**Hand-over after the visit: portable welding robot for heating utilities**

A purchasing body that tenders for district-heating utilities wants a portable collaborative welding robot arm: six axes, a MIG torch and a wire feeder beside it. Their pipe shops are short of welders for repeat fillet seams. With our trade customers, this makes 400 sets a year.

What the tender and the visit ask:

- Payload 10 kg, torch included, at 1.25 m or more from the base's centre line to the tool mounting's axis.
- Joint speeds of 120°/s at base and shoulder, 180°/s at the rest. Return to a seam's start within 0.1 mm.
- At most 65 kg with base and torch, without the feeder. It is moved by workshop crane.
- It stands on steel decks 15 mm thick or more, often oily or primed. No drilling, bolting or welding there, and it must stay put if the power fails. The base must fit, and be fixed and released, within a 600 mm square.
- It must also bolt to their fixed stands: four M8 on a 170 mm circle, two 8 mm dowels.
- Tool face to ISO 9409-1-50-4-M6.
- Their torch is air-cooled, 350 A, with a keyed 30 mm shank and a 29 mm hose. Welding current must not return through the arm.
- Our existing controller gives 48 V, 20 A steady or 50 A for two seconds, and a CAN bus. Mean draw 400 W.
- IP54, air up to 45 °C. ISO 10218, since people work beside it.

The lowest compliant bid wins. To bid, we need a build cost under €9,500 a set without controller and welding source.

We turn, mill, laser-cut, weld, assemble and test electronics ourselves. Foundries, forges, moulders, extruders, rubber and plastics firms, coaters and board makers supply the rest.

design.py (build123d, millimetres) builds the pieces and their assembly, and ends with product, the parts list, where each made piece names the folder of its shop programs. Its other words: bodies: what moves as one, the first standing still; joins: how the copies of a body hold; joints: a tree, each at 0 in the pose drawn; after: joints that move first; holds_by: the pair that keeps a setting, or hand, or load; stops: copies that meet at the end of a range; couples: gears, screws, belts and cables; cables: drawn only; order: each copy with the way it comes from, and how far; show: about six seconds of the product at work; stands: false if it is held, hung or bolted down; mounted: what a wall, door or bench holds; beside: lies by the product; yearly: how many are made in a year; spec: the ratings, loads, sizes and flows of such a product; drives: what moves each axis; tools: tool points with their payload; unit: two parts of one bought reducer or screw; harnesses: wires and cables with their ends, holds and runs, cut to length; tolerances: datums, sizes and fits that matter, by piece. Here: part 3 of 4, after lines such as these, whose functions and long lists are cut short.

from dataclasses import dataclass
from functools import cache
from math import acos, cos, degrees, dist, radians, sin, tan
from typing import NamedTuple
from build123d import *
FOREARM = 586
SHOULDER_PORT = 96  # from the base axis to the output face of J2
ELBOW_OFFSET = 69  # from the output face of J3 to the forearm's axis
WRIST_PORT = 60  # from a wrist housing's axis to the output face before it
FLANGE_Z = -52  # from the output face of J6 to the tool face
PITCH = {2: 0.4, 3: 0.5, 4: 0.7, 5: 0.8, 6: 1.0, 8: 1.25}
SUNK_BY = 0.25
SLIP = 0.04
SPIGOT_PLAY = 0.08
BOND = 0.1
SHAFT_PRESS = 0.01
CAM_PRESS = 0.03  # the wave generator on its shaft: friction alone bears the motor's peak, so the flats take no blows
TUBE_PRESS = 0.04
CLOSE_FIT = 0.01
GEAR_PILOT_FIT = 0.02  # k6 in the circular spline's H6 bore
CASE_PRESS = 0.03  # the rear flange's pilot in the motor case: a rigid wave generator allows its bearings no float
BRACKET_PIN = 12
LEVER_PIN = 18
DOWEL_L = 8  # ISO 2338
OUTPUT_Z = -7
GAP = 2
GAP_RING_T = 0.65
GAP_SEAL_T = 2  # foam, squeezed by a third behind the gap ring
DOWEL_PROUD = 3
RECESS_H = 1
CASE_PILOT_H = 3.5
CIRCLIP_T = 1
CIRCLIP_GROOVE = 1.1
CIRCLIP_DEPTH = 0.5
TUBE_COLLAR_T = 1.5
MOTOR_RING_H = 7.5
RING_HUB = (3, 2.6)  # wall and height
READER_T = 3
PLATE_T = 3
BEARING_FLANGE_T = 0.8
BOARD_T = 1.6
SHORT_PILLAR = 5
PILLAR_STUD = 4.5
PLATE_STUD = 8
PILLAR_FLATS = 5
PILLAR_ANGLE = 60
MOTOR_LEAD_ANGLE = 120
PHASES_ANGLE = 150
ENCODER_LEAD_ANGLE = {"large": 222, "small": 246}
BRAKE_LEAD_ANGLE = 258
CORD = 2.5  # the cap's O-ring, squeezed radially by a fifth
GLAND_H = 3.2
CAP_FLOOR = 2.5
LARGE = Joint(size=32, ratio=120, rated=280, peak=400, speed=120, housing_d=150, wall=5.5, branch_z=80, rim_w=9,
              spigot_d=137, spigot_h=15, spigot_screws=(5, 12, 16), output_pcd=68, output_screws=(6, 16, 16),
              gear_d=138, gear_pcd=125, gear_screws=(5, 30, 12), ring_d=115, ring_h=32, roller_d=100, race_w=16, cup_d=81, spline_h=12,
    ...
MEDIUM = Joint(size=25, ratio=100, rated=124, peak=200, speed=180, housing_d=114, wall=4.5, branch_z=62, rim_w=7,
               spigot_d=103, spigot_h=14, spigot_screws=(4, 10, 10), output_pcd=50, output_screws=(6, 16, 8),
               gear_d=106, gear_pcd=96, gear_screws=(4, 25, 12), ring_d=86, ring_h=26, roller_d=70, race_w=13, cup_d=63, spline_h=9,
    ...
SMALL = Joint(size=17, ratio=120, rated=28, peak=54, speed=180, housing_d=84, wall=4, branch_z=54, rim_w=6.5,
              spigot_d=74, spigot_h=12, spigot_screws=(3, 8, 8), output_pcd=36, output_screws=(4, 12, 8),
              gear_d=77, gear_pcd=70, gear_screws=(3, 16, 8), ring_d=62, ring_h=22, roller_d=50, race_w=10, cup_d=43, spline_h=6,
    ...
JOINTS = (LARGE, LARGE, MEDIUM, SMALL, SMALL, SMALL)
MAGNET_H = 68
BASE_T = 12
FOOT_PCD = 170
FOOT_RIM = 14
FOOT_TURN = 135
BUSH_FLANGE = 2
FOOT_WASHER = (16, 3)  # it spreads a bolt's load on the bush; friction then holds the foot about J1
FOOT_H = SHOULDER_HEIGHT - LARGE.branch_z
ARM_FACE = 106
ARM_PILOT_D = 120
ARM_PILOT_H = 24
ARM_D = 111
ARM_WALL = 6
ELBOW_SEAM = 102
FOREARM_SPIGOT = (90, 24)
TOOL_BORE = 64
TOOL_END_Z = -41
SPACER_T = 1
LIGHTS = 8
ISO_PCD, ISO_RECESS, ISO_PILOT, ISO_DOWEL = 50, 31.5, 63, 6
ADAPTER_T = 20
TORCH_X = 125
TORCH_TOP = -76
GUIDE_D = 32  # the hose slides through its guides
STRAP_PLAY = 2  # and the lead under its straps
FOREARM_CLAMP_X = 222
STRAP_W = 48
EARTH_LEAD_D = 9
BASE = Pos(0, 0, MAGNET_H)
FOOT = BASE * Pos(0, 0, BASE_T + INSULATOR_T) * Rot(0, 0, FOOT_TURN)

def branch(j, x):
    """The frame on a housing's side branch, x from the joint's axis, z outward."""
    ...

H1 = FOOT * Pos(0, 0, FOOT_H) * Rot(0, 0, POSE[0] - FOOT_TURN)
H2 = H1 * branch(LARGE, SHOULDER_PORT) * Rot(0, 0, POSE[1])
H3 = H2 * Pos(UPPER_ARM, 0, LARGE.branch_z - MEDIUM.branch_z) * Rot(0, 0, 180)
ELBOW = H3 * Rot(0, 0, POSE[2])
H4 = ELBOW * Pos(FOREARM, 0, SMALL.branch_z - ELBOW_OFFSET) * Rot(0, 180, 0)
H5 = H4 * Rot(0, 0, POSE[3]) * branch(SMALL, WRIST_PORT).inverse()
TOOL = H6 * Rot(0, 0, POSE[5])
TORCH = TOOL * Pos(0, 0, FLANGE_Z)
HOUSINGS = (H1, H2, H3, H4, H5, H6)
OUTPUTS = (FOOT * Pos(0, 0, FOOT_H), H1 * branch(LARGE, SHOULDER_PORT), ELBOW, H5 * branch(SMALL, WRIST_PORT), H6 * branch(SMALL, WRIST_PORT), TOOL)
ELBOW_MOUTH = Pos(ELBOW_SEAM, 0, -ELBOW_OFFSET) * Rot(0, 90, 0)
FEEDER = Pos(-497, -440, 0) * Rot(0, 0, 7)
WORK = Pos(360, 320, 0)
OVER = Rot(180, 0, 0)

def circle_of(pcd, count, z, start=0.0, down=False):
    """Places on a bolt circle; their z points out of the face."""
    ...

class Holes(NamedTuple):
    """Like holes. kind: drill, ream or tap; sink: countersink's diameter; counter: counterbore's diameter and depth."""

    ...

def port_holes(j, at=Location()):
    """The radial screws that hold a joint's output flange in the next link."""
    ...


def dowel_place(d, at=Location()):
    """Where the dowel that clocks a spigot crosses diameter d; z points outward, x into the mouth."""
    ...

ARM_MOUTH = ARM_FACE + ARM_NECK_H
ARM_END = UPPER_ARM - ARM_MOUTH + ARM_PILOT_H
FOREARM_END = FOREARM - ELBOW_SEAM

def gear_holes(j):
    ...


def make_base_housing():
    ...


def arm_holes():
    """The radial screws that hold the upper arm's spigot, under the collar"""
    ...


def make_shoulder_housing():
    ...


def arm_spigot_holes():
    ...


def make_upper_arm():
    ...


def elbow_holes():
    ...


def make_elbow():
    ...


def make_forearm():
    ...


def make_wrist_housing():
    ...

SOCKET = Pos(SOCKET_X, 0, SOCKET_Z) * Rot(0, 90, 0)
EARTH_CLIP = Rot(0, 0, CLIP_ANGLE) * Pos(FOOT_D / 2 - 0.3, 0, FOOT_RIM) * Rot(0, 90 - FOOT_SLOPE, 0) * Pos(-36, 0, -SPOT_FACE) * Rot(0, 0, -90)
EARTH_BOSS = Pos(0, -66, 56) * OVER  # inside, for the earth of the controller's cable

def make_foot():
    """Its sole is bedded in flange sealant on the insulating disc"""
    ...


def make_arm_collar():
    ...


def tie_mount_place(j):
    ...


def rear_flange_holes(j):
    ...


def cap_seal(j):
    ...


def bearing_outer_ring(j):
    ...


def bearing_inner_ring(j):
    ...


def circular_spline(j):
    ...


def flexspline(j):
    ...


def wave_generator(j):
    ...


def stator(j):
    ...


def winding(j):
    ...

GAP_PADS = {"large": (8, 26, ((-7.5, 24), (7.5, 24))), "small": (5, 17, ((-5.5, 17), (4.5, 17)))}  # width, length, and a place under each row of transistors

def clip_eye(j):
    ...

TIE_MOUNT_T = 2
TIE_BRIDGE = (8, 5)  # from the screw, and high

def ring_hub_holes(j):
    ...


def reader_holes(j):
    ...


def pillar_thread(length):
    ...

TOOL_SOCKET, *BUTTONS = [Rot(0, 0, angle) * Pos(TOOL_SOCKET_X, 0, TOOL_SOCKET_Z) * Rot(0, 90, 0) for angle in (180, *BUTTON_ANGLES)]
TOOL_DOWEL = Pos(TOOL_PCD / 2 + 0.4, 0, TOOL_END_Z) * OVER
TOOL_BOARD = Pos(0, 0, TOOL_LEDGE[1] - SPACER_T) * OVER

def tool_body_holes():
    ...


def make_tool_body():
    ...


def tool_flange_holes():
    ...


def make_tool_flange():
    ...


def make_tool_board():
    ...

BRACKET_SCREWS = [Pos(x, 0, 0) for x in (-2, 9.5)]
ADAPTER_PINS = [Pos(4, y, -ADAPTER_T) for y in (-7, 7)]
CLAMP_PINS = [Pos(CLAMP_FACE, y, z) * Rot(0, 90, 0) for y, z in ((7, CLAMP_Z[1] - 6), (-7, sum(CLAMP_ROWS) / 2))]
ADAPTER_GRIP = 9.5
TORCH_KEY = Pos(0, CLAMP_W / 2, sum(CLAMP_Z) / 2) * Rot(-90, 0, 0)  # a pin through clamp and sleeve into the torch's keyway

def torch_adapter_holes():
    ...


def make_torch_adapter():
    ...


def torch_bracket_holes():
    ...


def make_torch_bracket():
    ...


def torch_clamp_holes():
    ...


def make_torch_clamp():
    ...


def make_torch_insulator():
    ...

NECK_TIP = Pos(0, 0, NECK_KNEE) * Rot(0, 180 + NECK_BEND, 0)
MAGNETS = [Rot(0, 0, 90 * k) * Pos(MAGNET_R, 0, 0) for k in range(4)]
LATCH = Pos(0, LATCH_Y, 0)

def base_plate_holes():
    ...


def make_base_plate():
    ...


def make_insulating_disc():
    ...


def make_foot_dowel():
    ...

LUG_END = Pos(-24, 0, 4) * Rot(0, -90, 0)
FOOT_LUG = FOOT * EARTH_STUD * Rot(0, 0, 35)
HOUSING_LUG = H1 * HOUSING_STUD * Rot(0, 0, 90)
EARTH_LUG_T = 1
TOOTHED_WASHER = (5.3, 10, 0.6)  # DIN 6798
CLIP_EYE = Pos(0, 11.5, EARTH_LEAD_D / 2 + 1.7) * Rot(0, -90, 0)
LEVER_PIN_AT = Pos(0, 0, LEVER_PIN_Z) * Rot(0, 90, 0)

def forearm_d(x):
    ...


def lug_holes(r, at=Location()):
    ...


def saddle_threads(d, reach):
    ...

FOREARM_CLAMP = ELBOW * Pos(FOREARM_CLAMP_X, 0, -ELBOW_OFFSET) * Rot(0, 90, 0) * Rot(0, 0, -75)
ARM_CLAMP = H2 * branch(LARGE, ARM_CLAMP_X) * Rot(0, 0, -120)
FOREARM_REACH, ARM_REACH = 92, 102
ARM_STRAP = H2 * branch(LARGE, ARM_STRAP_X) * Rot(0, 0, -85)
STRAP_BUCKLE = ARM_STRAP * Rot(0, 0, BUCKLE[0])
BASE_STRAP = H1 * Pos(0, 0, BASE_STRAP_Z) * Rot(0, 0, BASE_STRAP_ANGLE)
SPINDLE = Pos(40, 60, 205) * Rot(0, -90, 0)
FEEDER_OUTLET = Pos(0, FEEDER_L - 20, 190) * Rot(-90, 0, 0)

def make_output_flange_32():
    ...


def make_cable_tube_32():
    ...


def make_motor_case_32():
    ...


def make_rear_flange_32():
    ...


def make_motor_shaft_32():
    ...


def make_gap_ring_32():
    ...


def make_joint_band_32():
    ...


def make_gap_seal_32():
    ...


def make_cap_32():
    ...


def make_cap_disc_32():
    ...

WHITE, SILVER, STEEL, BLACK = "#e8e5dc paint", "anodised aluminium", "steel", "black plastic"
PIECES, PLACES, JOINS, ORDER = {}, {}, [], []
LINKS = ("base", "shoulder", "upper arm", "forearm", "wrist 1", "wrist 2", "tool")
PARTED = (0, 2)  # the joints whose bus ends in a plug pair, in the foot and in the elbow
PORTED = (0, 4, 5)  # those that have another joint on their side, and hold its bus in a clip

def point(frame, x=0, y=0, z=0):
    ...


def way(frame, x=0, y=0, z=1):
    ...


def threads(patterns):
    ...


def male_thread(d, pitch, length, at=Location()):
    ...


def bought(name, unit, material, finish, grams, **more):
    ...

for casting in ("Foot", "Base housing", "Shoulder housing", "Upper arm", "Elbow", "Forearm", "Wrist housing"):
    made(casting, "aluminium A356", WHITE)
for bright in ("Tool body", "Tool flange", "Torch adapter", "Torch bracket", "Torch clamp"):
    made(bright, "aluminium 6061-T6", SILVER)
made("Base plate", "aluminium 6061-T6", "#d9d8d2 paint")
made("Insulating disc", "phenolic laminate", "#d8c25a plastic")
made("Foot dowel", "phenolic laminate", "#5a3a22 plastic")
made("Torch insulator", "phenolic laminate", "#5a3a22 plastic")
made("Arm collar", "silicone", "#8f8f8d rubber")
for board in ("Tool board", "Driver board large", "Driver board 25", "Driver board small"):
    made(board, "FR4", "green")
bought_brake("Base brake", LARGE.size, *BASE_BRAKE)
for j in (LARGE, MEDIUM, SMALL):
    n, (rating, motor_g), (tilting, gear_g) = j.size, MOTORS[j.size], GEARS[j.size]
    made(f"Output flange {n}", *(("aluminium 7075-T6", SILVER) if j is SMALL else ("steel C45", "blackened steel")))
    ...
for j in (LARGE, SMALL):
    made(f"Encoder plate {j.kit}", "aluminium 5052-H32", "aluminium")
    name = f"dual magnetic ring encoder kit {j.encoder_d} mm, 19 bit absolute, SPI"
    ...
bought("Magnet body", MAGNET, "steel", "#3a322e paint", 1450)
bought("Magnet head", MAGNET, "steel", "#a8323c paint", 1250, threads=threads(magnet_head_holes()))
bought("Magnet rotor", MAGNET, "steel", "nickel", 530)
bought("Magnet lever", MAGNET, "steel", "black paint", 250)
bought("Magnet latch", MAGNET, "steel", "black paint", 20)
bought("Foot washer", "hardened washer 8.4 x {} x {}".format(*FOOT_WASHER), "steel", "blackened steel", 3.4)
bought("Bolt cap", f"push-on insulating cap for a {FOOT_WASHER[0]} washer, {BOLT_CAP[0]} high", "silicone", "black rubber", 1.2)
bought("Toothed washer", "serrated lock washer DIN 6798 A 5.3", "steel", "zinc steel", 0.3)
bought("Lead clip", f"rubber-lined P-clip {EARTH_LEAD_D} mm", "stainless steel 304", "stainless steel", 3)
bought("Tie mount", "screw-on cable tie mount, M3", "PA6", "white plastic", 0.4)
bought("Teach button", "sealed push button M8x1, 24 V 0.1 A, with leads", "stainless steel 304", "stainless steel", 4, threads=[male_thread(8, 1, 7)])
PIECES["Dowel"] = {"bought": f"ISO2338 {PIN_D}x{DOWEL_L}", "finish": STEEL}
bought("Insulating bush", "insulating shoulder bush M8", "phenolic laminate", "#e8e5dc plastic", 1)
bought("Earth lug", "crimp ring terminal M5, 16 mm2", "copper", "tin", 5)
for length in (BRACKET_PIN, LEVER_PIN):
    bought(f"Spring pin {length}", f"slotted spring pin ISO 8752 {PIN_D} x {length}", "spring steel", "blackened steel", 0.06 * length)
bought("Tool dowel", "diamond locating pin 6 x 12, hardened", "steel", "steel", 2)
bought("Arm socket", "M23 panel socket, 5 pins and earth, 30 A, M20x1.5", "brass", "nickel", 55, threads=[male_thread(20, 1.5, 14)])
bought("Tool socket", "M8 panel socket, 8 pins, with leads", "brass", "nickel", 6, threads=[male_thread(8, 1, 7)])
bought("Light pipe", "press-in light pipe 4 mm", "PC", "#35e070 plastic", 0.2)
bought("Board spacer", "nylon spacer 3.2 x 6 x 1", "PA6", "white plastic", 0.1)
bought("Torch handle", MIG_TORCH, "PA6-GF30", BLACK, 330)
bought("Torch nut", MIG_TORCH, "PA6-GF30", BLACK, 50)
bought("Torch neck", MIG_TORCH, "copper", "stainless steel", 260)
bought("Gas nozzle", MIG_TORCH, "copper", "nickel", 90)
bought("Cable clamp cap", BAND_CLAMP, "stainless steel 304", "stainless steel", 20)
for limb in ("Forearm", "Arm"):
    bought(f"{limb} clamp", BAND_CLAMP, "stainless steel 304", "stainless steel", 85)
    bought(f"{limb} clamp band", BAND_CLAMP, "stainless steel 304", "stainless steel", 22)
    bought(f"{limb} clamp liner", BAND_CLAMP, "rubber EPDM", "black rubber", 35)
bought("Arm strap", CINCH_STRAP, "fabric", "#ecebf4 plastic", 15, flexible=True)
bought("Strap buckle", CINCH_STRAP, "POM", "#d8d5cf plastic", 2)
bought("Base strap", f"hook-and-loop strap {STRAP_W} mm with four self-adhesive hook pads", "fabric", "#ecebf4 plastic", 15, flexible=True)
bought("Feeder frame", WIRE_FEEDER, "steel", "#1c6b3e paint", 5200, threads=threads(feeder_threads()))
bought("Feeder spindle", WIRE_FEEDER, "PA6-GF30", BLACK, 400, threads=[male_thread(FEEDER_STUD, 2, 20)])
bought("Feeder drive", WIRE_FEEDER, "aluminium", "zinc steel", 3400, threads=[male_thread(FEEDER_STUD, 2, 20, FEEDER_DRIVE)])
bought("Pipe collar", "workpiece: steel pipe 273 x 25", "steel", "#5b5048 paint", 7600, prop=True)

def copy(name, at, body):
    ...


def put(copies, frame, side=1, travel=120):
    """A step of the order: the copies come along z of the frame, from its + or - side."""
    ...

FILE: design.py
def screws(kind, m, length, places, body, sunk=0, path=()):
    """Places screws, and gives the steps that drive them. A path is seen from each screw."""
    name = f"{kind} screw M{m}x{length} with nylon patch"
    standard = {"Cap": "ISO4762", "Set": "ISO4026"}.get(kind, "ISO10642")
    PIECES[name] = {"bought": f"{standard} M{m}x{length}", "finish": WHITE if kind == "Painted" else "blackened steel"}
    if path:
        return [{"put": [copy(name, at, body)], "path": [way(at, *leg) for leg in path]} for at in places]
    steps = {}
    for at in places:
        steps.setdefault(tuple(round(v, 3) + 0 for v in way(at)), put([], at, travel=length + 6))["put"].append(copy(name, at * Pos(0, 0, -sunk), body))
    return list(steps.values())


def pillars(j, length, z, frame, body, flats=PILLAR_FLATS, stud=PILLAR_STUD):
    """They go in with threadlocker."""
    name, *metal = (f"Pillar {length}", "brass", "nickel") if flats == PILLAR_FLATS else (f"Post {length}", "aluminium", "aluminium")
    bought(name, f"hexagon spacer M3 x {length}, {flats} across flats, male-female", *metal, round(0.15 * length, 1),
           threads=[male_thread(3, PITCH[3], stud), *threads([Holes([Pos(0, 0, length)], 3, pillar_thread(length), "tap")])])
    return put([copy(name, frame * at * Rot(0, 0, 30), body) for at in circle_of(j.pillar_pcd, 3, z, PILLAR_ANGLE)], frame)


def dowel(at, into, body):
    pin = copy("Dowel", at * Pos(0, 0, DOWEL_PROUD - DOWEL_L), body)
    JOINS.append([pin, into, "press"])
    return put(pin, at, travel=DOWEL_L + 2)


def earth_screw(at, *lug, body="base"):
    """On a masked, bare spot."""
    seat = at * Pos(0, 0, TOOTHED_WASHER[2])
    return [put(copy("Toothed washer", at, body), at, travel=20), *[put(copy(name, seat, body), at, travel=20) for name in lug],
            *screws("Cap", 5, 10, [seat * Pos(0, 0, EARTH_LUG_T)], body)]


def build_joint(k, housing_name):
    """Places the module of joint k in its housing. Gives its copies by name and the steps that close its cap."""
    j, home, out = JOINTS[k], HOUSINGS[k], OUTPUTS[k]
    carrier, driven = (LINKS[k + 1], LINKS[k]) if k < 2 else (LINKS[k], LINKS[k + 1])
    c = {"Housing": copy(housing_name, home, carrier)}

    def place(name, z=0, frame=home, body=carrier, key=""):
        c[key + name] = copy(f"{name} {j.size if f'{name} {j.size}' in PIECES else j.kit}", frame * Pos(0, 0, z), body)
        return c[key + name]

    def spinning(name, z=0, key=""):
        return place(name, z, home, f"J{k + 1} rotor", key)

    def turning(name, z=0):
        return place(name, z, out, driven)

    def bearing(z, key):
        return [place("Bearing outer ring", z, key=key), spinning("Bearing inner ring", z, key)]

    def on(frame, places):
        return [frame * at for at in places]

    def group(name, steps):
        ORDER.append({"group": f"J{k + 1} {name}", "steps": steps})
        return f"@J{k + 1} {name}"

    brake_name = "Brake" if k else "Base brake"
    # Both bearings are pressed on by their inner rings, the rear one through its flange's bore, and the wave generator against the shaft's tail, so no press force crosses the balls.
    rear = group("rear", [{"put": [place("Rear flange")]}, put(place("Lead grommet", -j.back_t - CASE_PILOT_H, home * rear_flange_holes(j)[1].at[0]), home, -1),
                          put(bearing(j.rear_z, "Rear "), home, -1), put(place("Bore snap ring", j.rear_z - CIRCLIP_T), home, -1)])
    shaft = group("shaft", [{"put": [spinning("Motor shaft")]}, put(spinning("Rotor"), home), put(bearing(j.front_z, "Front "), home, -1),
                            put(rear, home), put(spinning("Shaft snap ring", j.rear_top), home)])
    motor = group("motor", [
        {"put": [place("Motor case")]}, put([place("Stator"), place("Stator winding")], home), put(place("Wave washer", j.washer_z), home), put(shaft, home),
        *screws("Cap", 3, 10, on(home, rear_flange_holes(j)[0].at), carrier),
        put(place("Shaft seal", j.case_z + RECESS_H), home, -1), put(spinning("Wave generator"), home, -1), put(spinning("Circlip", j.spline_z), home, -1),
        pillars(j, j.plate_pillar, j.brake_z, home, carrier, j.post_flats),
        put([place(brake_name, j.brake_z), spinning(f"{brake_name} disc", j.brake_z)], home),
        *screws("Cap", *j.brake_screws[:2], on(home, circle_of(j.brake_pcd, 3, j.brake_top, 90)), carrier),
        put(spinning("Motor encoder ring", j.ring_top), home)])
    c["Brake"] = c[brake_name]
    mount = out * tie_mount_place(j)
    steps = [{"put": [turning("Output flange")]}, put(turning("Cable tube"), out, -1, 170), put(turning("Tube grommet", -j.spigot_h - TUBE_COLLAR_T), out, -1)]
    if k in PARTED:
        c["Tie mount"] = copy("Tie mount", mount, driven)
        steps += [put(c["Tie mount"], mount), *screws("Cap", 3, 6, [mount * Pos(0, 0, TIE_MOUNT_T)], driven)]
    output = group("output", steps)
    track = group("track", [{"put": [turning("Output encoder ring", j.ring_top)]}, *screws("Set", 2, RING_HUB[0], on(out * Pos(0, 0, j.ring_top), ring_hub_holes(j)[0].at), driven)])
    plate_top = j.plate_z + PLATE_T
    tail_z = j.plate_z - BEARING_FLANGE_T
    clips = [place("Edge clip", j.plate_z)] if k in PORTED else []
    readers = group("readers", [{"put": [place("Encoder plate", j.plate_z)]}, put([place("Tube bearing outer ring", tail_z), turning("Tube bearing inner ring", tail_z)], home, -1),
                                put(place("Encoder reader", j.plate_z), home, -1), *screws("Cap", 2, 6, on(home * Pos(0, 0, plate_top), reader_holes(j)[0].at), carrier),
                                *[put(clip, home * Rot(0, 90, 0), travel=10) for clip in clips]])
    pads = [place("Gap pad", plate_top, home * Pos(*at)) for at in GAP_PADS[j.kit][2]]
    driver = group("driver", [{"put": [place("Driver board", j.board_z)]}, put(place("Board grommet", j.board_z), home)])
    c["Module"] = group("module", [
        {"put": [c["Housing"]]}, put(motor, home, -1, 150),
        put([place("Circular spline"), place("Crossed roller outer ring"), turning("Crossed roller inner ring"), turning("Flexspline")], home, -1),
        *screws("Cap", *j.gear_screws[:2], on(home * Pos(0, 0, j.spline_z - j.ledge_z), gear_holes(j).at), carrier),
        put(place("Nose seal", 0, out * Pos(0, 0, j.nose_seal_z) * OVER, driven), home, -1),
        put(output, home, -1, 170), *screws("Cap", *j.output_screws[:2], on(out, circle_of(j.output_pcd, j.output_screws[2], -j.spigot_h, down=True)), driven),
        put(track, home), put(readers, home), pillars(j, SHORT_PILLAR, plate_top, home, carrier, stud=PLATE_STUD), put(pads, home),
        put(driver, home), pillars(j, j.cap_pillar, j.board_z + BOARD_T, home, carrier),
        put(turning("Gap ring"), home, -1), put(turning("Gap seal", -(GAP + GAP_RING_T + GAP_SEAL_T) / 2), home, -1),
        dowel(dowel_place(j.spigot_d, out), c["Output flange"], driven)])
    c["Driver"] = driver
    # The band is a closed ring: it waits stretched on the next link, and is slid over the screws rather than opened
    c["Fasten"] = [*screws("Sunk", *j.spigot_screws[:2], port_holes(j, out).at, driven, SUNK_BY), {"put": [turning("Joint band")], "in_place": "opened"}]
    c["Close"] = [put(place("Cap seal", j.length - GLAND_H + CORD / 2), home), put(place("Cap", j.cap_z), home),
                  *screws("Sunk", 3, 8, on(home, circle_of(j.pillar_pcd, 3, j.cap_z + CAP_FLOOR, PILLAR_ANGLE)), carrier), put(place("Cap disc", j.cap_z + CAP_FLOOR), home)]
    # Stator and rotor are bonded with epoxy; the motor's encoder ring, on its shoulder, with a retaining compound that a puller breaks.
    # The tube's bearing goes in with retaining compound too, and is captive besides: its flange lies under the plate, and its inner ring over the output encoder's hub.
    JOINS.extend([c[a], c[b], how] for a, b, how in (
        ("Stator", "Motor case", "glue"), ("Rotor", "Motor shaft", "glue"), ("Motor encoder ring", "Motor shaft", "glue"), ("Cap disc", "Cap", "glue"),
        ("Wave generator", "Motor shaft", "press"), ("Cable tube", "Output flange", "press"), ("Shaft seal", "Motor case", "press"), ("Nose seal", "Crossed roller inner ring", "press"),
        ("Front Bearing inner ring", "Motor shaft", "press"), ("Rear Bearing inner ring", "Motor shaft", "press"), ("Rear flange", "Motor case", "press"),
        ("Bore snap ring", "Rear flange", "snap"), ("Shaft snap ring", "Motor shaft", "snap"), ("Tube bearing outer ring", "Encoder plate", "glue"),
        ("Tube grommet", "Cable tube", "press"), ("Lead grommet", "Rear flange", "press"), ("Board grommet", "Driver board", "snap"), ("Circlip", "Motor shaft", "snap"),
        ("Cap seal", "Housing", "press")))  # the O-ring is squeezed into its gland by the cap's lip
    JOINS.extend([pad, c["Encoder plate"], "glue"] for pad in pads)  # self-adhesive
    JOINS.extend([clip, c["Encoder plate"], "snap"] for clip in clips)
    return c


def band_clamp(limb, frame, d, reach, body):
    outward, behind, eye = frame * Rot(0, 90, 0), frame * Rot(0, 0, 180), frame * Pos(reach, 0, 0)
    PIECES[f"{limb} clamp"]["threads"] = threads(saddle_threads(d, reach))
    return [{"put": [copy(f"{limb} clamp liner", frame, body)], "in_place": "opened"}, put(copy(f"{limb} clamp", frame, body), outward, travel=70),
            put(copy(f"{limb} clamp band", behind, body), outward, -1, 70), *screws("Cap", 3, 6, lug_holes(d / 2 + 2.5, behind), body, path=((0, 0, 70), (0, 250, 0))),
            put(copy("Cable clamp cap", eye, body), outward, travel=30), *screws("Cap", 3, 6, lug_holes(GUIDE_D / 2, eye), body)]


SWITCHES = [[copy("Magnet body", at, "base"), copy("Magnet head", at, "base"), copy("Magnet rotor", at, f"lever {k + 1}"), copy("Magnet latch", at * LATCH, f"latch {k + 1}")] for k, at in enumerate(MAGNETS)]
MODULES = [build_joint(k, name) for k, name in enumerate(("Base housing", "Shoulder housing", "Upper arm", "Forearm", "Wrist housing", "Wrist housing"))]
J1, J2, J3, J4, J5, J6 = MODULES
UP = Location()
GUN = TORCH * Pos(TORCH_X, 0, 0)
TOOL_GROMMET = copy(f"Board grommet {SMALL.size}", TOOL * TOOL_BOARD, "tool")
ORDER += [
    {"put": [copy("Base plate", BASE, "base")]},
    *[put(unit, UP, -1) for unit in SWITCHES],
    *screws("Painted", 5, 20, [BASE * at for at in base_plate_holes()[2].at], "base", SUNK_BY),
    put([copy("Foot dowel", at, "base") for at in circle_of(FOOT_PCD, 2, MAGNET_H + BASE_T, FOOT_TURN)], UP),
    put(copy("Insulating disc", BASE * Pos(0, 0, BASE_T), "base"), UP),
    {"group": "foot", "steps": [
        {"put": [copy("Foot", FOOT, "base")]},
        put(copy("Arm socket", FOOT * SOCKET, "base"), FOOT * SOCKET, travel=20),
        *earth_screw(FOOT * EARTH_BOSS), *earth_screw(FOOT_LUG, "Earth lug"),
        put(copy("Lead clip", FOOT * EARTH_CLIP, "base"), FOOT * EARTH_CLIP, travel=20),
        *screws("Cap", 3, 6, [FOOT * EARTH_CLIP * Pos(0, 0, EARTH_LUG_T)], "base")]},
    put("@foot", UP),
    put([copy("Insulating bush", FOOT * at, "base") for at in circle_of(FOOT_PCD, 4, FOOT_RIM, 45)], UP),
    put([copy("Foot washer", FOOT * at, "base") for at in circle_of(FOOT_PCD, 4, FOOT_RIM + BUSH_FLANGE, 45)], UP),
    *screws("Cap", 8, 35, [FOOT * at for at in circle_of(FOOT_PCD, 4, FOOT_RIM + BUSH_FLANGE + FOOT_WASHER[1], 45)], "base"),
    put([copy("Bolt cap", FOOT * at, "base") for at in circle_of(FOOT_PCD, 4, FOOT_RIM + BUSH_FLANGE, 45)], UP),
    put([copy("Magnet lever", at, f"lever {k + 1}") for k, at in enumerate(MAGNETS)], UP),
    *[put(copy(f"Spring pin {LEVER_PIN}", at * LEVER_PIN_AT, f"lever {k + 1}"), at * LEVER_PIN_AT, travel=30) for k, at in enumerate(MAGNETS)],
    put(J1["Module"], H1), *J1["Fasten"],
    {"group": "upper arm", "steps": [
        {"put": [J3["Module"]]},
        dowel(H3 * arm_spigot_holes()[1].at[0], J3["Housing"], "upper arm"),
        put(J2["Module"], H2 * branch(LARGE, 0), -1),
        *screws("Sunk", 5, 20, [H2 * at for at in arm_holes().at], "upper arm", SUNK_BY),
        # The collar was stretched over the arm's spigot beforehand; only its slide down over the screws is listed
        put(copy("Arm collar", H2 * branch(LARGE, ARM_FACE), "upper arm"), H2 * branch(LARGE, 0), travel=60)]},
    put("@upper arm", H2), *J2["Fasten"],
    {"group": "forearm", "steps": [
        {"put": [copy("Elbow", ELBOW, "forearm")]},
        put(J4["Module"], ELBOW * ELBOW_MOUTH),
        *screws("Painted", 4, 10, [ELBOW * at for at in elbow_holes().at], "forearm", SUNK_BY)]},
    put("@forearm", ELBOW, -1), *J3["Fasten"],
    put(J5["Module"], H4, -1), *J4["Fasten"],
    put(J6["Module"], H5, -1), *J5["Fasten"],
    put(copy("Tool body", TOOL, "tool"), TOOL, -1), *J6["Fasten"],
    *[put(copy("Light pipe", TOOL * at, "tool"), TOOL * at, travel=12) for at in tool_body_holes()[3].at],
    put([copy("Board spacer", TOOL * at, "tool") for at in tool_body_holes()[1].at], TOOL, -1),
    put(copy("Tool board", TOOL * TOOL_BOARD, "tool"), TOOL, -1),
    *screws("Cap", 3, 8, [TOOL * at * Pos(0, 0, SPACER_T + BOARD_T) for at in tool_body_holes()[1].at], "tool"),
    put(TOOL_GROMMET, TOOL, -1),
    put(copy("Tool socket", TOOL * TOOL_SOCKET, "tool"), TOOL * TOOL_SOCKET, travel=12),
    *[put(copy("Teach button", TOOL * at, "tool"), TOOL * at, travel=12) for at in BUTTONS],
    dowel(TOOL * TOOL_DOWEL, "Tool body-1", "tool"),
    put(copy("Tool flange", TOOL, "tool"), TOOL, -1),
    *screws("Sunk", 3, 10, [TOOL * at for at in tool_flange_holes()[2].at], "tool"),
    {"group": "torch mount", "steps": [
        {"put": [copy("Torch bracket", TORCH, "tool")]},
        *[put([copy(f"Spring pin {BRACKET_PIN}", TORCH * at, "tool") for at in pins], TORCH * pins[0]) for pins in (ADAPTER_PINS, CLAMP_PINS)],
        put(copy("Torch adapter", TORCH, "tool"), TORCH),
        *screws("Cap", 5, 20, [TORCH * at * Pos(0, 0, -10) for at in BRACKET_SCREWS], "tool"),
        put(copy("Tool dowel", TORCH * Pos(0, ISO_PCD / 2, -6), "tool"), TORCH),
        put(copy("Torch clamp", TORCH, "tool"), TORCH * Rot(0, 90, 0)),
        *screws("Cap", 5, 20, [TORCH * at * Pos(0, 0, -8) for at in torch_bracket_holes()[1].at], "tool"),
        put(copy("Torch insulator", GUN, "tool"), GUN),
        put(copy(f"Spring pin {BRACKET_PIN}", GUN * TORCH_KEY * Pos(0, 0, -BRACKET_PIN / 2), "tool"), GUN * TORCH_KEY, travel=20),
        put(copy("Torch handle", GUN, "tool"), GUN),
        put([copy("Torch neck", GUN, "tool"), copy("Torch nut", GUN, "tool")], GUN, -1),
        put(copy("Gas nozzle", GUN * NECK_TIP, "tool"), GUN * NECK_TIP),
        *screws("Cap", 5, 20, [TORCH * at for at in torch_clamp_holes()[1].at], "tool")]},
    {"put": ["@torch mount"], "path": [way(TORCH, z=-7), way(TORCH, 200, 0, 0)]},
    *screws("Cap", 6, 16, [TORCH * at * Pos(0, 0, ADAPTER_GRIP - ADAPTER_T) for at in torch_adapter_holes()[0].at], "tool"),
    *[step for module in MODULES for step in module["Close"]],
    *band_clamp("Arm", ARM_CLAMP, ARM_D, ARM_REACH, "upper arm"),
    *band_clamp("Forearm", FOREARM_CLAMP, forearm_d(FOREARM_CLAMP_X - 12), FOREARM_REACH, "forearm"),
    *earth_screw(HOUSING_LUG, "Earth lug", body="shoulder"),
    {"put": [copy("Arm strap", ARM_STRAP, "upper arm")], "in_place": "wound"},
    put(copy("Strap buckle", STRAP_BUCKLE, "upper arm"), STRAP_BUCKLE * Rot(0, 90, 0), travel=20),
    {"put": [copy("Base strap", BASE_STRAP, "shoulder")], "in_place": "wound"},
    put([copy("Feeder frame", FEEDER, "base"), copy("Feeder spindle", FEEDER * SPINDLE, "base"), copy("Feeder drive", FEEDER, "base")], UP),
    put(copy("Pipe collar", WORK, "base"), UP),
]

JOINS += [
    *[[f"Spring pin {LEVER_PIN}-{k + 1}", f"Magnet {part}-{k + 1}", "press"] for k in range(len(MAGNETS)) for part in ("rotor", "lever")],
    *[[f"Spring pin {BRACKET_PIN}-{k}", f"Torch {part}-1", "press"] for k, other in enumerate(("adapter", "adapter", "clamp", "clamp"), 1) for part in ("bracket", other)],
    ["Tool dowel-1", "Torch adapter-1", "press"], [f"Spring pin {BRACKET_PIN}-5", "Torch clamp-1", "press"], [TOOL_GROMMET, "Tool board-1", "snap"],
    *[[f"Light pipe-{k + 1}", "Tool body-1", "press"] for k in range(LIGHTS)],
    *[[f"Bolt cap-{k + 1}", f"Foot washer-{k + 1}", "press"] for k in range(4)],
    ["Torch clamp-1", "Torch insulator-1", "clamp"], ["Torch insulator-1", "Torch handle-1", "clamp"], ["Forearm-1", "Elbow-1", "glue"],
    ["Arm collar-1", "Upper arm-1", "clamp"],  # no screw draws it shut: its silicone lip is stretched onto the tube
    ["Arm clamp liner-1", "Upper arm-1", "clamp"], ["Forearm clamp liner-1", "Forearm-1", "clamp"],  # the screwed half bands squeeze them
    ["Arm strap-1", "Upper arm-1", "tie"],  # closed by hook and loop, not by a knot
    ["Base strap-1", "Base housing-1", "glue"],  # by its self-adhesive pads, which are drawn in one with it
]


def bore(d, z, size="H7", at=Location(), **more):
    return {"at": point(at, z=z), "d": d, "size": size, **more}


def journal(d, z, size="h7", at=Location(), **more):
    return {"at": point(at, 0, d / 2, z), "size": size, **more}


def shoulder(d, z, place=0.05):
    """A face that sets the wave washer's room or an encoder's gap."""
    return {"at": [0, d / 2, z], "place": place}


def port(j, at=Location()):
    return bore(j.spigot_d, 1 - j.spigot_h, at=at)


def drawing(datum, *features):
    return {"general": "ISO 2768-mK", "datums": [datum, features[0]["at"]], "features": list(features)}


IN_LINE = 0.01  # the seats that centre the wave generator; those of one piece are cut in one chucking
TOLERANCES = {"Tool flange": drawing([0, -ISO_PCD / 2, FLANGE_Z], bore(ISO_RECESS, FLANGE_Z + 3), {"at": [0, ISO_PCD / 2, FLANGE_Z + 3], "size": "H7", "position": 0.03}, journal(TOOL_BORE - SLIP, TOOL_END_Z + 0.8)),
              "Torch adapter": drawing([0, -ISO_PCD / 2, 0], journal(ISO_RECESS - SLIP, 2), {"at": [0, ISO_PCD / 2, -3], "position": 0.03}),
              "Tool body": drawing([0, TOOL_BORE / 2, -SMALL.spigot_h], port(SMALL), bore(TOOL_BORE, TOOL_END_Z + 2)),
              "Foot": drawing([0, FOOT_PCD / 2, 0], port(LARGE, Pos(0, 0, FOOT_H))),
              "Elbow": drawing([0, MEDIUM.spigot_d / 2 - 0.7, -MEDIUM.spigot_h], port(MEDIUM), bore(FOREARM_SPIGOT[0], -3, "H8", ELBOW_MOUTH))}
for j in (LARGE, MEDIUM, SMALL):
    seat, width = j.bearing[0] + SHAFT_PRESS, j.bearing[2]
    TOLERANCES[f"Output flange {j.size}"] = drawing([0, j.roller_d / 2 - 1.5, OUTPUT_Z], bore(j.roller_d, OUTPUT_Z + 0.6), journal(j.spigot_d - SPIGOT_PLAY, 1.5 - j.spigot_h),
                                                    bore(j.tube_seat, OUTPUT_Z - 2, "H6", position=0.03), shoulder(j.tube_seat + 2, -j.spigot_h, 0.1))
    TOLERANCES[f"Cable tube {j.size}"] = drawing([0, j.tube_seat / 2 + 1, -j.spigot_h], journal(j.tube_seat + TUBE_PRESS, OUTPUT_Z - 2, "h6"), journal(j.tube_d - CLOSE_FIT, j.plate_z, "h6", position=0.04),
                                                 shoulder((j.tube_d + j.tube_body) / 2, j.tube_step, 0.2), shoulder((j.tube_d + j.tube_bore) / 2, j.tube_top, 0.2))
    TOLERANCES[f"Motor case {j.size}"] = drawing([j.gear_pcd / 2, 0, j.case_z], journal(j.gear_pilot + GEAR_PILOT_FIT, j.case_z - 1, "h6"), bore(j.bearing[1], j.front_z + 2, "H6", position=IN_LINE),
                                                 bore(j.case_bore, j.case_end - 2, "H6", position=IN_LINE), shoulder(j.bearing[1] - 1.5, j.washer_z), shoulder(-j.case_d + 2, j.case_end))
    TOLERANCES[f"Rear flange {j.size}"] = drawing([j.case_pcd / 2, 0, j.case_end], journal(j.case_bore + CASE_PRESS, j.case_end - 2, "h6"), bore(j.bearing[1], j.rear_z + 2, "H6", position=IN_LINE),
                                                  shoulder(j.bearing[1] - 1.5, j.rear_top), shoulder(j.bearing[1] + CIRCLIP_DEPTH, j.bore_groove), shoulder(-j.brake_d, j.brake_z))
    TOLERANCES[f"Motor shaft {j.size}"] = drawing([0, seat / 2 + 0.6, j.front_z + width], *[journal(seat, z + 2, "h5") for z in (j.front_z, j.rear_z)],
                                                  journal(j.nose_d + CAM_PRESS, j.case_z - 2, "h5"), shoulder(seat + 0.8, j.rear_z),
                                                  shoulder(seat - CIRCLIP_DEPTH, j.shaft_groove + CIRCLIP_GROOVE), shoulder(j.nose_seal[0] + 0.6, j.ring_top - MOTOR_RING_H))
for j in (LARGE, SMALL):
    TOLERANCES[f"Encoder plate {j.kit}"] = drawing([0, j.encoder_d / 2, 0], bore(j.plate_bore, PLATE_T / 2, "H6"))
for name, j, mouth in (("Base housing", LARGE, port(LARGE, branch(LARGE, SHOULDER_PORT))),
                       ("Shoulder housing", LARGE, bore(ARM_PILOT_D, 2 - ARM_PILOT_H, at=branch(LARGE, ARM_MOUTH))),
                       ("Upper arm", MEDIUM, journal(ARM_PILOT_D - SPIGOT_PLAY, -3, at=branch(MEDIUM, ARM_END))),
                       ("Forearm", SMALL, journal(FOREARM_SPIGOT[0] - BOND, 3, "h8", branch(SMALL, FOREARM_END))),
                       ("Wrist housing", SMALL, port(SMALL, branch(SMALL, WRIST_PORT)))):
    TOLERANCES[name] = drawing([j.gear_pcd / 2, 0, j.ledge_z], bore(j.gear_d, j.case_z, "H8"), mouth)

# Wiring
# 48 V, 20 A without end and 50 A for two seconds (all six axes at rated torque and top speed), behind a slow 20 A fuse in the controller, which also burns the braking energy above 54 V.
# It runs in AWG14 silicone (29 A) on XT60 plugs from the foot's socket to the J1, J2 and J3 drivers. Behind a 10 A fuse on the J3 driver it goes on
# to the wrists (2.5 A each) and the tool (0.9 A) in AWG18 and AWG20 silicone (12 A) on XT30 plugs (15 A). Each brake has a 1 A fuse, and the tool board one of 2 A at its inlet.
# CAN is a twisted pair on plugs of its own, screened where the torch cable lies along the links; the drain goes on pin 3, at one end only.
# The socket's earth pin is bolted to the foot.
# The controller's stop button slows the drives and then cuts the 48 V: the bridges lose their supply and all six brakes close.
# Each driver makes 5 V (encoders) and 3.3 V (logic), and serves its motor on plug J3, its brake on J4 (0.2 A for a moment, then chopped to half the voltage),
# both encoders on J5 and the winding's thermistor on J8; it lowers the current when that, or the thermistor at its bridge, runs hot.
# Motor currents, rms, rated and for two seconds: base and shoulder 17.2 and 24.5 A (the base half of that, with its switch SW1 closed), elbow 11.9 and 19.2 A, wrists 2.7 and 5.1 A.
# The tool board ends the bus, reads the two teach buttons on J4 and J5, lights the status lamps and makes 24 V, 1.5 A for the M8 socket, behind a quick 2 A fuse of its own.

PHASES = ["PHASE_U", "PHASE_V", "PHASE_W"]
CAN_NETS = ["CAN_H", "CAN_L", "GND"]
BRAKE_NETS = ["+48V_BRAKE", "BRAKE"]
SENSOR_NETS = ["WINDING", "GND"]
ENCODER_NETS = ["+5V", "GND", "SCK", "MISO", "MOSI", "CS_MOTOR", "CS_OUTPUT"]
TOOL_NETS = ["+24V_TOOL", "GND", "DO0", "DO1", "DI0", "DI1", "AI0", "AI1"]
BUTTON_NETS = {"J4": ["FREE", "GND"], "J5": ["POINT", "GND"]}
COLOURS = ["red", "black", "white", "blue", "yellow", "green", "grey", "brown"]
# J1 and J6 take the bus that comes through the joint's tube, J2 and J7 the one that comes over the board's edge.
# The XT and MR sockets are right-angled: their plugs lie on the board, and the wires leave them straight and have the height of the cap to bend in.
PLUGS = {"large": {"J1": (-21, 3), "J2": (26, 10), "J3": (0, 24), "J4": (0, -38), "J5": (-34, -16), "J6": (5, -16), "J7": (14.5, 0), "J8": (-11, 38.5)},
         "small": {"J1": (-16, 6), "J2": (22.5, 5), "J3": (-0.5, 17), "J4": (-1, -27.5), "J5": (-3, -21), "J6": (-26.5, -9.5), "J7": (11.5, 0), "J8": (-1.5, 28.5)},
         "tool": {"J1": (16, 9), "J2": (-19, 0), "J3": (16, 16), "J4": (-11, -11), "J5": (-11, 11)}}
PLUG_BACK = {"large": 30, "small": 24, "tool": 24}  # from such a socket's pins to the back of its plug
PLUG_TURN = {"large": 11, "small": 6.5, "tool": 6.5}  # the radius in which the bus turns back behind it
PLUG_PASS = {"large": {"J1": 14, "J2": 15}, "small": {"J1": 5, "J2": 1.5}, "tool": {"J1": -8}}  # and how far to the side it passes the plug
PHASE_WIRES = {32: ("AWG14 PTFE", 17.2), 25: ("AWG16 PTFE", 11.9), 17: ("AWG22 PTFE", 2.7)}
BUS_WIRES = {32: "AWG14", 25: "AWG18", 17: "AWG20"}
PAIR, FINE_PAIR, SCREENED_PAIR = ("2x0.08 PTFE twisted pair robot cable", 1.6), ("2x0.05 PTFE twisted pair robot cable", 1.2), ("2x0.08 PTFE screened twisted pair", 2)
LEADS = {32: (14, 62, 65, 70, 75), 25: (14, 60, 65, 70, 75), 17: (14, 50, 65, 65, 59)}  # free lengths: motor to its fork, phases, thermistor; brake; encoder
THROUGH = {32: (77, 37), 25: (75, 37), 17: (49, 42)}  # from the board's grommet to its power and CAN plugs
OVER_EDGE = {32: (75, 64), 25: (75, 62), 17: (56, 46)}  # from the edge of the encoder plate to them


def plug(k, ref, **more):
    return {"board": MODULES[k]["Driver board"], "ref": ref, **more}


def into_plug(board, kit, ref, high):
    """Points along over a lying plug, and round in a half turn into its back."""
    (x, y), aside = PLUGS[kit][ref], PLUG_PASS[kit][ref]
    return [point(board, x + aside, y - PLUG_BACK[kit], high), point(board, x + aside / 2, y - PLUG_BACK[kit] - PLUG_TURN[kit], high / 2 + 3)]


def beside(k, angle, height, out=1):
    """A point off the board's edge."""
    return point(HOUSINGS[k] * Rot(0, 0, angle), JOINTS[k].board_d / 2 + out, 0, JOINTS[k].board_z + height)


def over_edge(k, ref, angle, high):
    """Points up past the board's flat and over to a plug."""
    j, (x, y) = JOINTS[k], PLUGS[JOINTS[k].kit][ref]
    r = j.board_d / 2 + 1
    return [beside(k, angle, high - 7), point(HOUSINGS[k], (r * cos(radians(angle)) + x) / 2, (r * sin(radians(angle)) + y) / 2, j.board_z + high)]


def arch(k):
    return JOINTS[k].cap_pillar - 3


def lead_end(name, frame, at, out):
    return {"on": name, "by": "lead", "at": point(frame, *at), "out": way(frame, *out), "row": way(frame, 0, 1, 0), "pitch": 0}


def cores(nets, a, b, size, amps, first=1, colours=COLOURS):
    return [[net, f"{a}.{first + n}", f"{b}.{1 + n}", f"{size} {colour}", amps] for n, (net, colour) in enumerate(zip(nets, colours))]


def unit_leads(k):
    """The leads that motor, brake and encoder reader come with. The motor's get their plugs once they are through the rear flange."""
    j, home, c = JOINTS[k], HOUSINGS[k], MODULES[k]
    to_fork, phases, sensor, *others = LEADS[j.size]
    frame = home * Rot(0, 0, MOTOR_LEAD_ANGLE)
    yield {"name": f"J{k + 1} motor", "after": c["Driver"],
           "ends": {"unit": lead_end(c["Stator winding"], frame, (j.lead_r, 0, j.rotor_z + j.stack + j.winding), (0, 0, 1)),
                    "board": plug(k, "J3", fitted_in_place=True), "sensor": plug(k, "J8", fitted_in_place=True)},
           "holds": {"fork": {"at": point(frame, j.lead_r, 0, j.brake_z + 4), "along": way(home)}},
           "runs": [["unit", to_fork, "fork", phases, beside(k, PHASES_ANGLE, -4, 2.5), "board"],
                    ["fork", sensor, beside(k, MOTOR_LEAD_ANGLE, -7, -1), *over_edge(k, "J8", MOTOR_LEAD_ANGLE, 14), "sensor"]],
           "wires": cores(PHASES, "unit", "board", *PHASE_WIRES[j.size], colours=COLOURS[3:]) + cores(SENSOR_NETS, "unit", "sensor", "AWG30 PTFE", 0.001, 4)}
    for length, (unit, on, ref, angle, start, low, wires) in zip(others, (
            ("brake", "Brake", "J4", BRAKE_LEAD_ANGLE, (j.brake_d / 2, 0, j.brake_z + 4), -4, cores(BRAKE_NETS, "unit", "board", "AWG26 PTFE", 0.2)),
            ("encoder", "Encoder reader", "J5", ENCODER_LEAD_ANGLE[j.kit], (j.encoder_d / 2, 0, j.plate_z - READER_T / 2), -1, cores(ENCODER_NETS, "unit", "board", "AWG30 PTFE", 0.05)))):
        yield {"name": f"J{k + 1} {unit}", "after": c["Driver"], "ends": {"unit": lead_end(c[on], home * Rot(0, 0, angle), start, (1, 0, 0)), "board": plug(k, ref)},
               "runs": [["unit", length, beside(k, angle, low), *over_edge(k, ref, angle, 16), "board"]], "wires": wires}


class Stretch(NamedTuple):
    """One end of a bus harness: its power and CAN plugs, the hold nearest to them, and the runs between."""

    power: dict
    can: dict
    hold: dict
    to_power: list
    to_can: list


def from_tube(k):
    """Up through the driver's grommet. The lead is threaded and gets these plugs on the bench, while both ends of the tube are open."""
    j, home, plugs = JOINTS[k], HOUSINGS[k], PLUGS[JOINTS[k].kit]
    return Stretch(plug(k, "J1", fitted_in_place=True), plug(k, "J6", fitted_in_place=True),
                   {"by": MODULES[k]["Board grommet"], "at": point(home, z=j.board_z + BOARD_T / 2), "along": way(home)},
                   [THROUGH[j.size][0], point(home, -3, -7, j.board_z + arch(k) - 3), *into_plug(home * Pos(0, 0, j.board_z), j.kit, "J1", arch(k))],
                   [THROUGH[j.size][1], point(home, plugs["J6"][0] / 2, plugs["J6"][1] / 2, j.board_z + arch(k) - 2)])


def from_edge(k, after):
    """Up past the driver's flat. It is plugged through the open cap, once the links are together."""
    j, home, aside = JOINTS[k], HOUSINGS[k], 0 if k in PORTED else 4
    hold = {"at": point(home * clip_eye(j), 0, aside, j.plate_z), "along": way(home)}
    return Stretch(plug(k, "J2", after=after), plug(k, "J7", after=after), {**hold, "by": MODULES[k]["Edge clip"], "after": after} if k in PORTED else {**hold, "body": LINKS[k + (k < 2)]},
                   [OVER_EDGE[j.size][0] + aside, beside(k, -6, 9, 0), *into_plug(home * Pos(0, 0, j.board_z), j.kit, "J2", arch(k) - 1)],
                   [OVER_EDGE[j.size][1], *over_edge(k, "J7", 4, arch(k) + 3)[1:]])


def plug_pair(k, side, mates, hold, lengths, **more):
    """An inline pair under a joint's output flange. side: 1 the joint's half, -1 the link's."""
    j, out = JOINTS[k], OUTPUTS[k]
    ends = [{"body": LINKS[k + (k > 1)], "by": by, "at": point(out, 0, 0.32 * j.spigot_d, -j.spigot_h - drop), "out": way(out, side, 0, 0), "row": way(out, 0, 1, 0),
             "mates": f"{mates}.{name}", **more} for by, drop, name in (("XT60" if j is LARGE else "XT30", 12, "power b"), ("JST SM 3", 22, "can b"))]
    return Stretch(*ends, hold, [lengths[0]], [lengths[1]])


def tied_under(k):
    mount = OUTPUTS[k] * tie_mount_place(JOINTS[k])
    return {"tie": MODULES[k]["Tie mount"], "at": point(mount, 0, TIE_BRIDGE[0], TIE_BRIDGE[1] + JOINTS[k].bundle_d / 2), "along": way(mount, 0, 1, 0)}


def round_under(k):
    """From the tube's mouth in a loop to the tie mount."""
    j, out = JOINTS[k], OUTPUTS[k]
    x = tie_mount_place(j).position.X
    return [point(out, z=-j.spigot_h - 10), point(out, 0.15 * x, -18, -j.spigot_h - 40), point(out, 0.7 * x, -0.7 * x, -j.spigot_h - 24)]


def out_of_branch(k):
    """From the tube of the joint on its side to the clip in housing k."""
    j, x = JOINTS[k], SHOULDER_PORT if k == 0 else WRIST_PORT
    return [point(HOUSINGS[k], x - j.spigot_h, 0, j.branch_z), point(HOUSINGS[k], j.case_d / 2 + j.bundle_d, 0, j.branch_z + 14 + 6 * (j is LARGE))]


def taped(k, x, d):
    """On the inner wall of a link's tube, within a hand's reach of its mouth, x from joint k."""
    return {"by": "tape", "on": MODULES[k]["Housing"], "at": point(HOUSINGS[k], x, 0, JOINTS[k].branch_z + d / 2 - 3.6), "along": way(HOUSINGS[k], 1, 0, 0)}


def bus(name, after, a, between, b, wire, amps, pair, rail="+48V", **holds):
    return {"name": name, "after": after, "ends": {"power a": a.power, "can a": a.can, "power b": b.power, "can b": b.can}, "holds": {"a": a.hold, "b": b.hold, **holds},
            "runs": [["a", *between, "b"], ["a", *a.to_power, "power a"], ["a", *a.to_can, "can a"], ["b", *b.to_power, "power b"], ["b", *b.to_can, "can b"]],
            "wires": cores(["GND", rail], "power a", "power b", f"{wire} silicone", amps, colours=("black", "red")),
            "cables": [{"kind": pair[0], "d": pair[1], "from": "can a", "to": "can b",
                        "cores": [[net, str(pin), str(pin), colour, 0.05] for pin, (net, colour) in enumerate(zip(CAN_NETS, ("white", "blue")), 1)]}]}


def through_joint(k, between, far, amps, rail="+48V"):
    """It twists over the whole of its length between the driver's grommet and the next link's hold."""
    j = JOINTS[k]
    return bus(f"Bus through J{k + 1}", MODULES[k]["Driver"], from_tube(k), between, far, BUS_WIRES[j.size], amps, FINE_PAIR if j is SMALL else PAIR, rail)


ARM_BORE = ARM_D - 2 * ARM_WALL
ON_TOOL_BOARD = TOOL * TOOL_BOARD
IN_FOOT = plug_pair(0, -1, "Bus through J1", {"at": point(FOOT, -42, 8, 66), "along": way(FOOT, 0, 1, 0.2)}, (53, 50), after=J1["Module"])
IN_ELBOW = plug_pair(2, -1, "Bus through J3", {"by": "tape", "on": "Elbow-1", "after": J4["Module"], "at": point(ELBOW, 14.5, 0, -95.5), "along": way(ELBOW, -0.9, 0, 0.4)}, (120, 112), after="@forearm")
AT_TOOL = Stretch({"board": "Tool board-1", "ref": "J1", "after": TOOL_GROMMET}, {"board": "Tool board-1", "ref": "J3", "after": TOOL_GROMMET},
                  {"by": TOOL_GROMMET, "at": point(ON_TOOL_BOARD, z=BOARD_T / 2), "along": way(TOOL), "after": TOOL_GROMMET},
                  [47, point(ON_TOOL_BOARD, 2, -5, 13), *into_plug(ON_TOOL_BOARD, "tool", "J1", 14)], [36, point(ON_TOOL_BOARD, 8, 8, 16)])
HARNESSES = [
    *[lead for k in range(len(JOINTS)) for lead in unit_leads(k)],
    {"name": "Foot", "after": "Toothed washer-1",
     "ends": {"socket": lead_end("Arm socket-1", FOOT * SOCKET, (0, 0, -14), (0, 0, -1)), "power b": IN_FOOT.power, "can b": IN_FOOT.can,
              "earth": {"on": "Toothed washer-1", "by": "ring M5", "at": point(FOOT * EARTH_BOSS, z=TOOTHED_WASHER[2]), "out": way(FOOT, 0, 1, 0), "row": way(FOOT * EARTH_BOSS)}},
     "holds": {"fork": {"at": point(FOOT, 48, -2, 50), "along": way(FOOT, -0.7, -0.1, -0.7)}, "b": IN_FOOT.hold},
     "runs": [["socket", 31, "fork", 150, point(FOOT, 5, -15, 25), point(FOOT, -35, -25, 45), "b"], ["fork", 90, point(FOOT, 15, -20, 35), "earth"],
              ["b", *IN_FOOT.to_power, "power b"], ["b", *IN_FOOT.to_can, "can b"]],
     "wires": [*cores(["GND", "+48V"], "socket", "power b", "AWG14 silicone", 20, colours=("black", "red")), ["PE", "socket.3", "earth.1", "AWG14 silicone green-yellow"]],
     "cables": [{"kind": PAIR[0], "d": PAIR[1], "from": "socket", "to": "can b", "cores": [["CAN_H", "4", "1", "white", 0.05], ["CAN_L", "5", "2", "blue", 0.05]]}]},
    through_joint(0, [295, *round_under(0)], plug_pair(0, 1, "Foot", tied_under(0), (75, 75)), 20),
    through_joint(1, [226, *out_of_branch(0)], from_edge(0, "@upper arm"), 20),
    bus("Bus in the upper arm", J3["Housing"], from_edge(1, "@upper arm"),
        [106, point(H2, ARM_FACE - 30, 0, LARGE.branch_z + 28), "low", 462, "high", 85, point(H3, 68, 0, MEDIUM.branch_z + 25)], from_edge(2, "@upper arm"), "AWG14", 19, SCREENED_PAIR,
        low=taped(2, ARM_END - 35, ARM_BORE), high=taped(2, 110, ARM_BORE)),
    through_joint(2, [245, *round_under(2)], plug_pair(2, 1, "Bus in the forearm", tied_under(2), (60, 60)), 8.6, "+48V_WRIST>+48V"),
    bus("Bus in the forearm", J4["Housing"], from_edge(3, J4["Driver"]),
        [76, point(H4, 52, 0, SMALL.branch_z + 15), "far", 366, "near", 128, point(ELBOW, 90, 0, -ELBOW_OFFSET - 32)], IN_ELBOW, "AWG18", 8.6, SCREENED_PAIR,
        far=taped(3, 90, forearm_d(FOREARM - 90) - 2 * SMALL.wall + 2), near=taped(3, FOREARM_END - 32, forearm_d(ELBOW_SEAM + 32) - 2 * SMALL.wall + 2)),
    through_joint(3, [140, *out_of_branch(4)], from_edge(4, J5["Module"]), 6.1),
    through_joint(4, [140, *out_of_branch(5)], from_edge(5, J6["Module"]), 3.5),
    through_joint(5, [118], AT_TOOL, 0.9, "+48V>+48V_IN"),
    {"name": "Tool socket", "after": "Tool socket-1",
     "ends": {"socket": lead_end("Tool socket-1", TOOL * TOOL_SOCKET, (0, 0, -7), (0, 0, -1)), "board": {"board": "Tool board-1", "ref": "J2", "fitted_in_place": True}},
     "runs": [["socket", 20, point(ON_TOOL_BOARD, -23, 0, 14), "board"]],
     "wires": [[net, f"socket.{pin}", f"board.{pin}", f"AWG{26 if pin < 3 else 28} PTFE {colour}", 1.5 if pin < 3 else 0.25] for pin, (net, colour) in enumerate(zip(TOOL_NETS, COLOURS), 1)]},
    *[{"name": f"Teach button {n}", "after": f"Teach button-{n}",
       "ends": {"button": lead_end(f"Teach button-{n}", TOOL * at, (0, 0, -7), (0, 0, -1)), "board": {"board": "Tool board-1", "ref": ref, "fitted_in_place": True, "keyed": "by the lead's length"}},
       "runs": [["button", 24, "board"]], "wires": cores(nets, "button", "board", "AWG30 PTFE", 0.001)} for n, (at, (ref, nets)) in enumerate(zip(BUTTONS, BUTTON_NETS.items()), 1)],
]

SHOW = [
    (-55, 30, 8.5, 54.6, -4.2, -60, 1.5),
    (-49.5, 31.3, 16.2, 66.9, -5.9, -60, 0.5),
    (-37, 35.2, 9.7, 64.7, -0.4, -30, 0.5),
    (-27.7, 37.7, 5.5, 63.1, 4.5, 0, 0.5),
    (-19.8, 39.4, 3, 62.3, 9.2, 30, 0.5),
    (-12.3, 40.4, 1.9, 62.5, 13.9, 60, 0.5),
    (-4.7, 40.7, 2.1, 63.9, 18.8, 90, 0.5),
    (3.7, 40, 4.4, 66.9, 24, 120, 0.5),
    (8, 41, -7.9, 53.3, 22.4, 120, 0.5),
    (0, 0, 0, 0, 0, 0, 1.5),
]

# The torch's own hose pack (current, wire and gas), the bonding leads and the feeder's supply belong to the welding set, and run on to its cabinet.
# The hose and the arm's lead slide in their guides and the upper strap, and draw on a loop behind the feeder: 1.5 m of hose from the upper arm's guide, which is never more than 1 m from the feeder's outlet
TORCH_CABLE = [["tool", point(GUN, z=TORCH_TOP), way(GUN)], ["tool", point(GUN, z=30), way(GUN)],
               *[["forearm", point(ELBOW, *p), way(ELBOW, *v)] for p, v in (((716, 150, -95), (-0.1, -0.7, -0.7)), ((630, 74, -150), (-0.85, -0.45, -0.2)), ((380, -28, -145), (-0.9, -0.35, 0.2)))],
               ["forearm", point(FOREARM_CLAMP, FOREARM_REACH), way(FOREARM_CLAMP, z=-1)],
               *[["forearm", point(ELBOW, *p), way(ELBOW, *v)] for p, v in (((20, -128, -85), (-1, 0, 0)), ((-85, -50, -90), (-0.3, 0.95, 0.1)))],
               ["upper arm", point(H2, 620, -108, -20), way(H2, -0.9, 0, 0.4)],
               ["upper arm", point(ARM_CLAMP, ARM_REACH), way(ARM_CLAMP, z=-1)],
               ["base", [-560, 205, 450], [-0.6, 0.65, -0.45]], ["base", [-600, 293, 300], [-0.1, 0.4, -0.9]], ["base", [-625, 365, 120], [-0.35, 0.3, -0.9]],
               ["base", [-750, 375, 15], [-0.9, -0.4, 0]], ["base", [-850, 230, 15], [0.1, -1, 0]], ["base", [-720, 160, 75], [0.85, 0.1, 0.5]], ["base", [-600, 155, 165], [0.7, -0.55, 0.45]],
               ["base", point(FEEDER * FEEDER_OUTLET, z=30), way(FEEDER * FEEDER_OUTLET, z=-1)]]
LEAD_LIFT = (EARTH_LEAD_D + STRAP_PLAY) / 2
SUPPLY_WAY = (((-384, -172, 305), (0.3, -0.95, 0)), ((-366, -268, 250), (0, -0.7, -0.7)), ((-412, -345, 85), (-0.25, -0.6, -0.75)), ((-425, -430, 42), (-0.3, -0.9, -0.25)),
              ((-500, -510, 6), (-0.5, -0.85, 0)))


def to_cabinet(aside):
    return [["base", [x + aside, y, z], list(heading)] for (x, y, z), heading in SUPPLY_WAY]


def feeder_supply(y, aside):
    return [["base", point(FEEDER, 25, y, 205), way(FEEDER, 1, 0, 0)], ["base", point(FEEDER, 115 + aside, y, 225), way(FEEDER, 0.7, 0, 0.7)], *to_cabinet(aside)]


def out_of_lug(body, lug):
    end = lug * Pos(0, 0, TOOTHED_WASHER[2]) * LUG_END
    return [body, point(end), way(end)]


# No bonding lead crosses J1. The foot's runs round behind it, through its clip and away over the deck; the arm's ends on the turning housing, under the strap
FOOT_LEAD = [out_of_lug("base", FOOT_LUG), ["base", point(FOOT * Rot(0, 0, 64), 89, 0, 52), way(FOOT * Rot(0, 0, 64), 0, -1, 0.1)],
             ["base", point(FOOT * EARTH_CLIP * CLIP_EYE), way(FOOT * EARTH_CLIP * CLIP_EYE, z=-1)], ["base", point(FOOT, 101, -5, 26), way(FOOT, 0.35, -0.85, -0.4)],
             ["base", [-75, 135, 60], [-0.2, 0.55, -0.8]], ["base", [-85, 205, 5], [-0.2, 1, 0]], ["base", [-130, 330, 5], [-0.35, 1, 0]]]
UNDER_STRAP = BASE_STRAP * Rot(0, 0, 8)
EARTH_LEAD = [out_of_lug("shoulder", HOUSING_LUG), ["shoulder", point(UNDER_STRAP, LARGE.r + LEAD_LIFT, 0, 11), way(UNDER_STRAP, 0, -0.7, 0.7)],
              ["shoulder", point(BASE_STRAP, LARGE.r + LEAD_LIFT, 0, STRAP_W / 2 + 12), [0, 0, 1]], ["shoulder", [-74, -40, 315], [-0.2, 0.1, 1]],
              ["upper arm", point(H2, 135, -22, -5), way(H2, 0.9, -0.3, 0.3)],
              ["upper arm", point(ARM_STRAP, ARM_D / 2 + LEAD_LIFT), way(ARM_STRAP)],
              ["upper arm", point(H2, 340, -74, 72), way(H2, 0.9, -0.4, -0.1)], ["upper arm", point(H2, 385, -96, 60), way(H2, 0.6, -0.8, 0)],
              ["base", [-520, 110, 450], [-0.7, 0.4, -0.6]], ["base", [-570, 215, 280], [0, 0.5, -0.85]], ["base", [-595, 365, 95], [-0.35, 0.5, -0.8]],
              ["base", [-760, 402, 5], [-0.9, -0.4, 0]], ["base", [-880, 228, 5], [0.1, -1, 0]], ["base", [-700, 100, 5], [1, -0.1, 0]], ["base", [-480, 85, 110], [0.55, -0.3, 0.8]], *to_cabinet(18)]


def copies_of(piece, name):
    return [at * piece for at in PLACES[name]]


if __name__ == "__main__":
    assembly = Compound(children=[
        *copies_of(make_foot(), "Foot"),  # Foot
        *copies_of(make_base_housing(), "Base housing"),  # Base housing
        *copies_of(make_shoulder_housing(), "Shoulder housing"),  # Shoulder housing
        *copies_of(make_upper_arm(), "Upper arm"),  # Upper arm
        *copies_of(make_elbow(), "Elbow"),  # Elbow
        *copies_of(make_forearm(), "Forearm"),  # Forearm
        *copies_of(make_wrist_housing(), "Wrist housing"),  # Wrist housing
        *copies_of(make_tool_body(), "Tool body"),  # Tool body
        *copies_of(make_tool_flange(), "Tool flange"),  # Tool flange
        *copies_of(make_torch_adapter(), "Torch adapter"),  # Torch adapter
        *copies_of(make_torch_bracket(), "Torch bracket"),  # Torch bracket
        *copies_of(make_torch_clamp(), "Torch clamp"),  # Torch clamp
        *copies_of(make_base_plate(), "Base plate"),  # Base plate
        *copies_of(make_insulating_disc(), "Insulating disc"),  # Insulating disc
        *copies_of(make_foot_dowel(), "Foot dowel"),  # Foot dowel
        *copies_of(make_torch_insulator(), "Torch insulator"),  # Torch insulator
        *copies_of(make_arm_collar(), "Arm collar"),  # Arm collar
        *copies_of(make_tool_board(), "Tool board"),  # Tool board
        *copies_of(make_output_flange_32(), "Output flange 32"),  # Output flange 32
        *copies_of(make_cable_tube_32(), "Cable tube 32"),  # Cable tube 32
        *copies_of(make_motor_case_32(), "Motor case 32"),  # Motor case 32
        *copies_of(make_rear_flange_32(), "Rear flange 32"),  # Rear flange 32
        *copies_of(make_motor_shaft_32(), "Motor shaft 32"),  # Motor shaft 32
        *copies_of(make_gap_ring_32(), "Gap ring 32"),  # Gap ring 32
        *copies_of(make_joint_band_32(), "Joint band 32"),  # Joint band 32
        *copies_of(make_gap_seal_32(), "Gap seal 32"),  # Gap seal 32
        *copies_of(cap_seal(LARGE), "Cap seal 32"),  # Cap seal 32
        *copies_of(make_cap_32(), "Cap 32"),  # Cap 32
        *copies_of(make_cap_disc_32(), "Cap disc 32"),  # Cap disc 32
        *copies_of(bearing_outer_ring(LARGE), "Crossed roller outer ring 32"),  # Crossed roller outer ring 32
        *copies_of(bearing_inner_ring(LARGE), "Crossed roller inner ring 32"),  # Crossed roller inner ring 32
        *copies_of(circular_spline(LARGE), "Circular spline 32"),  # Circular spline 32
        *copies_of(flexspline(LARGE), "Flexspline 32"),  # Flexspline 32
        *copies_of(wave_generator(LARGE), "Wave generator 32"),  # Wave generator 32
        *copies_of(stator(LARGE), "Stator 32"),  # Stator 32
        *copies_of(winding(LARGE), "Stator winding 32"),  # Stator winding 32
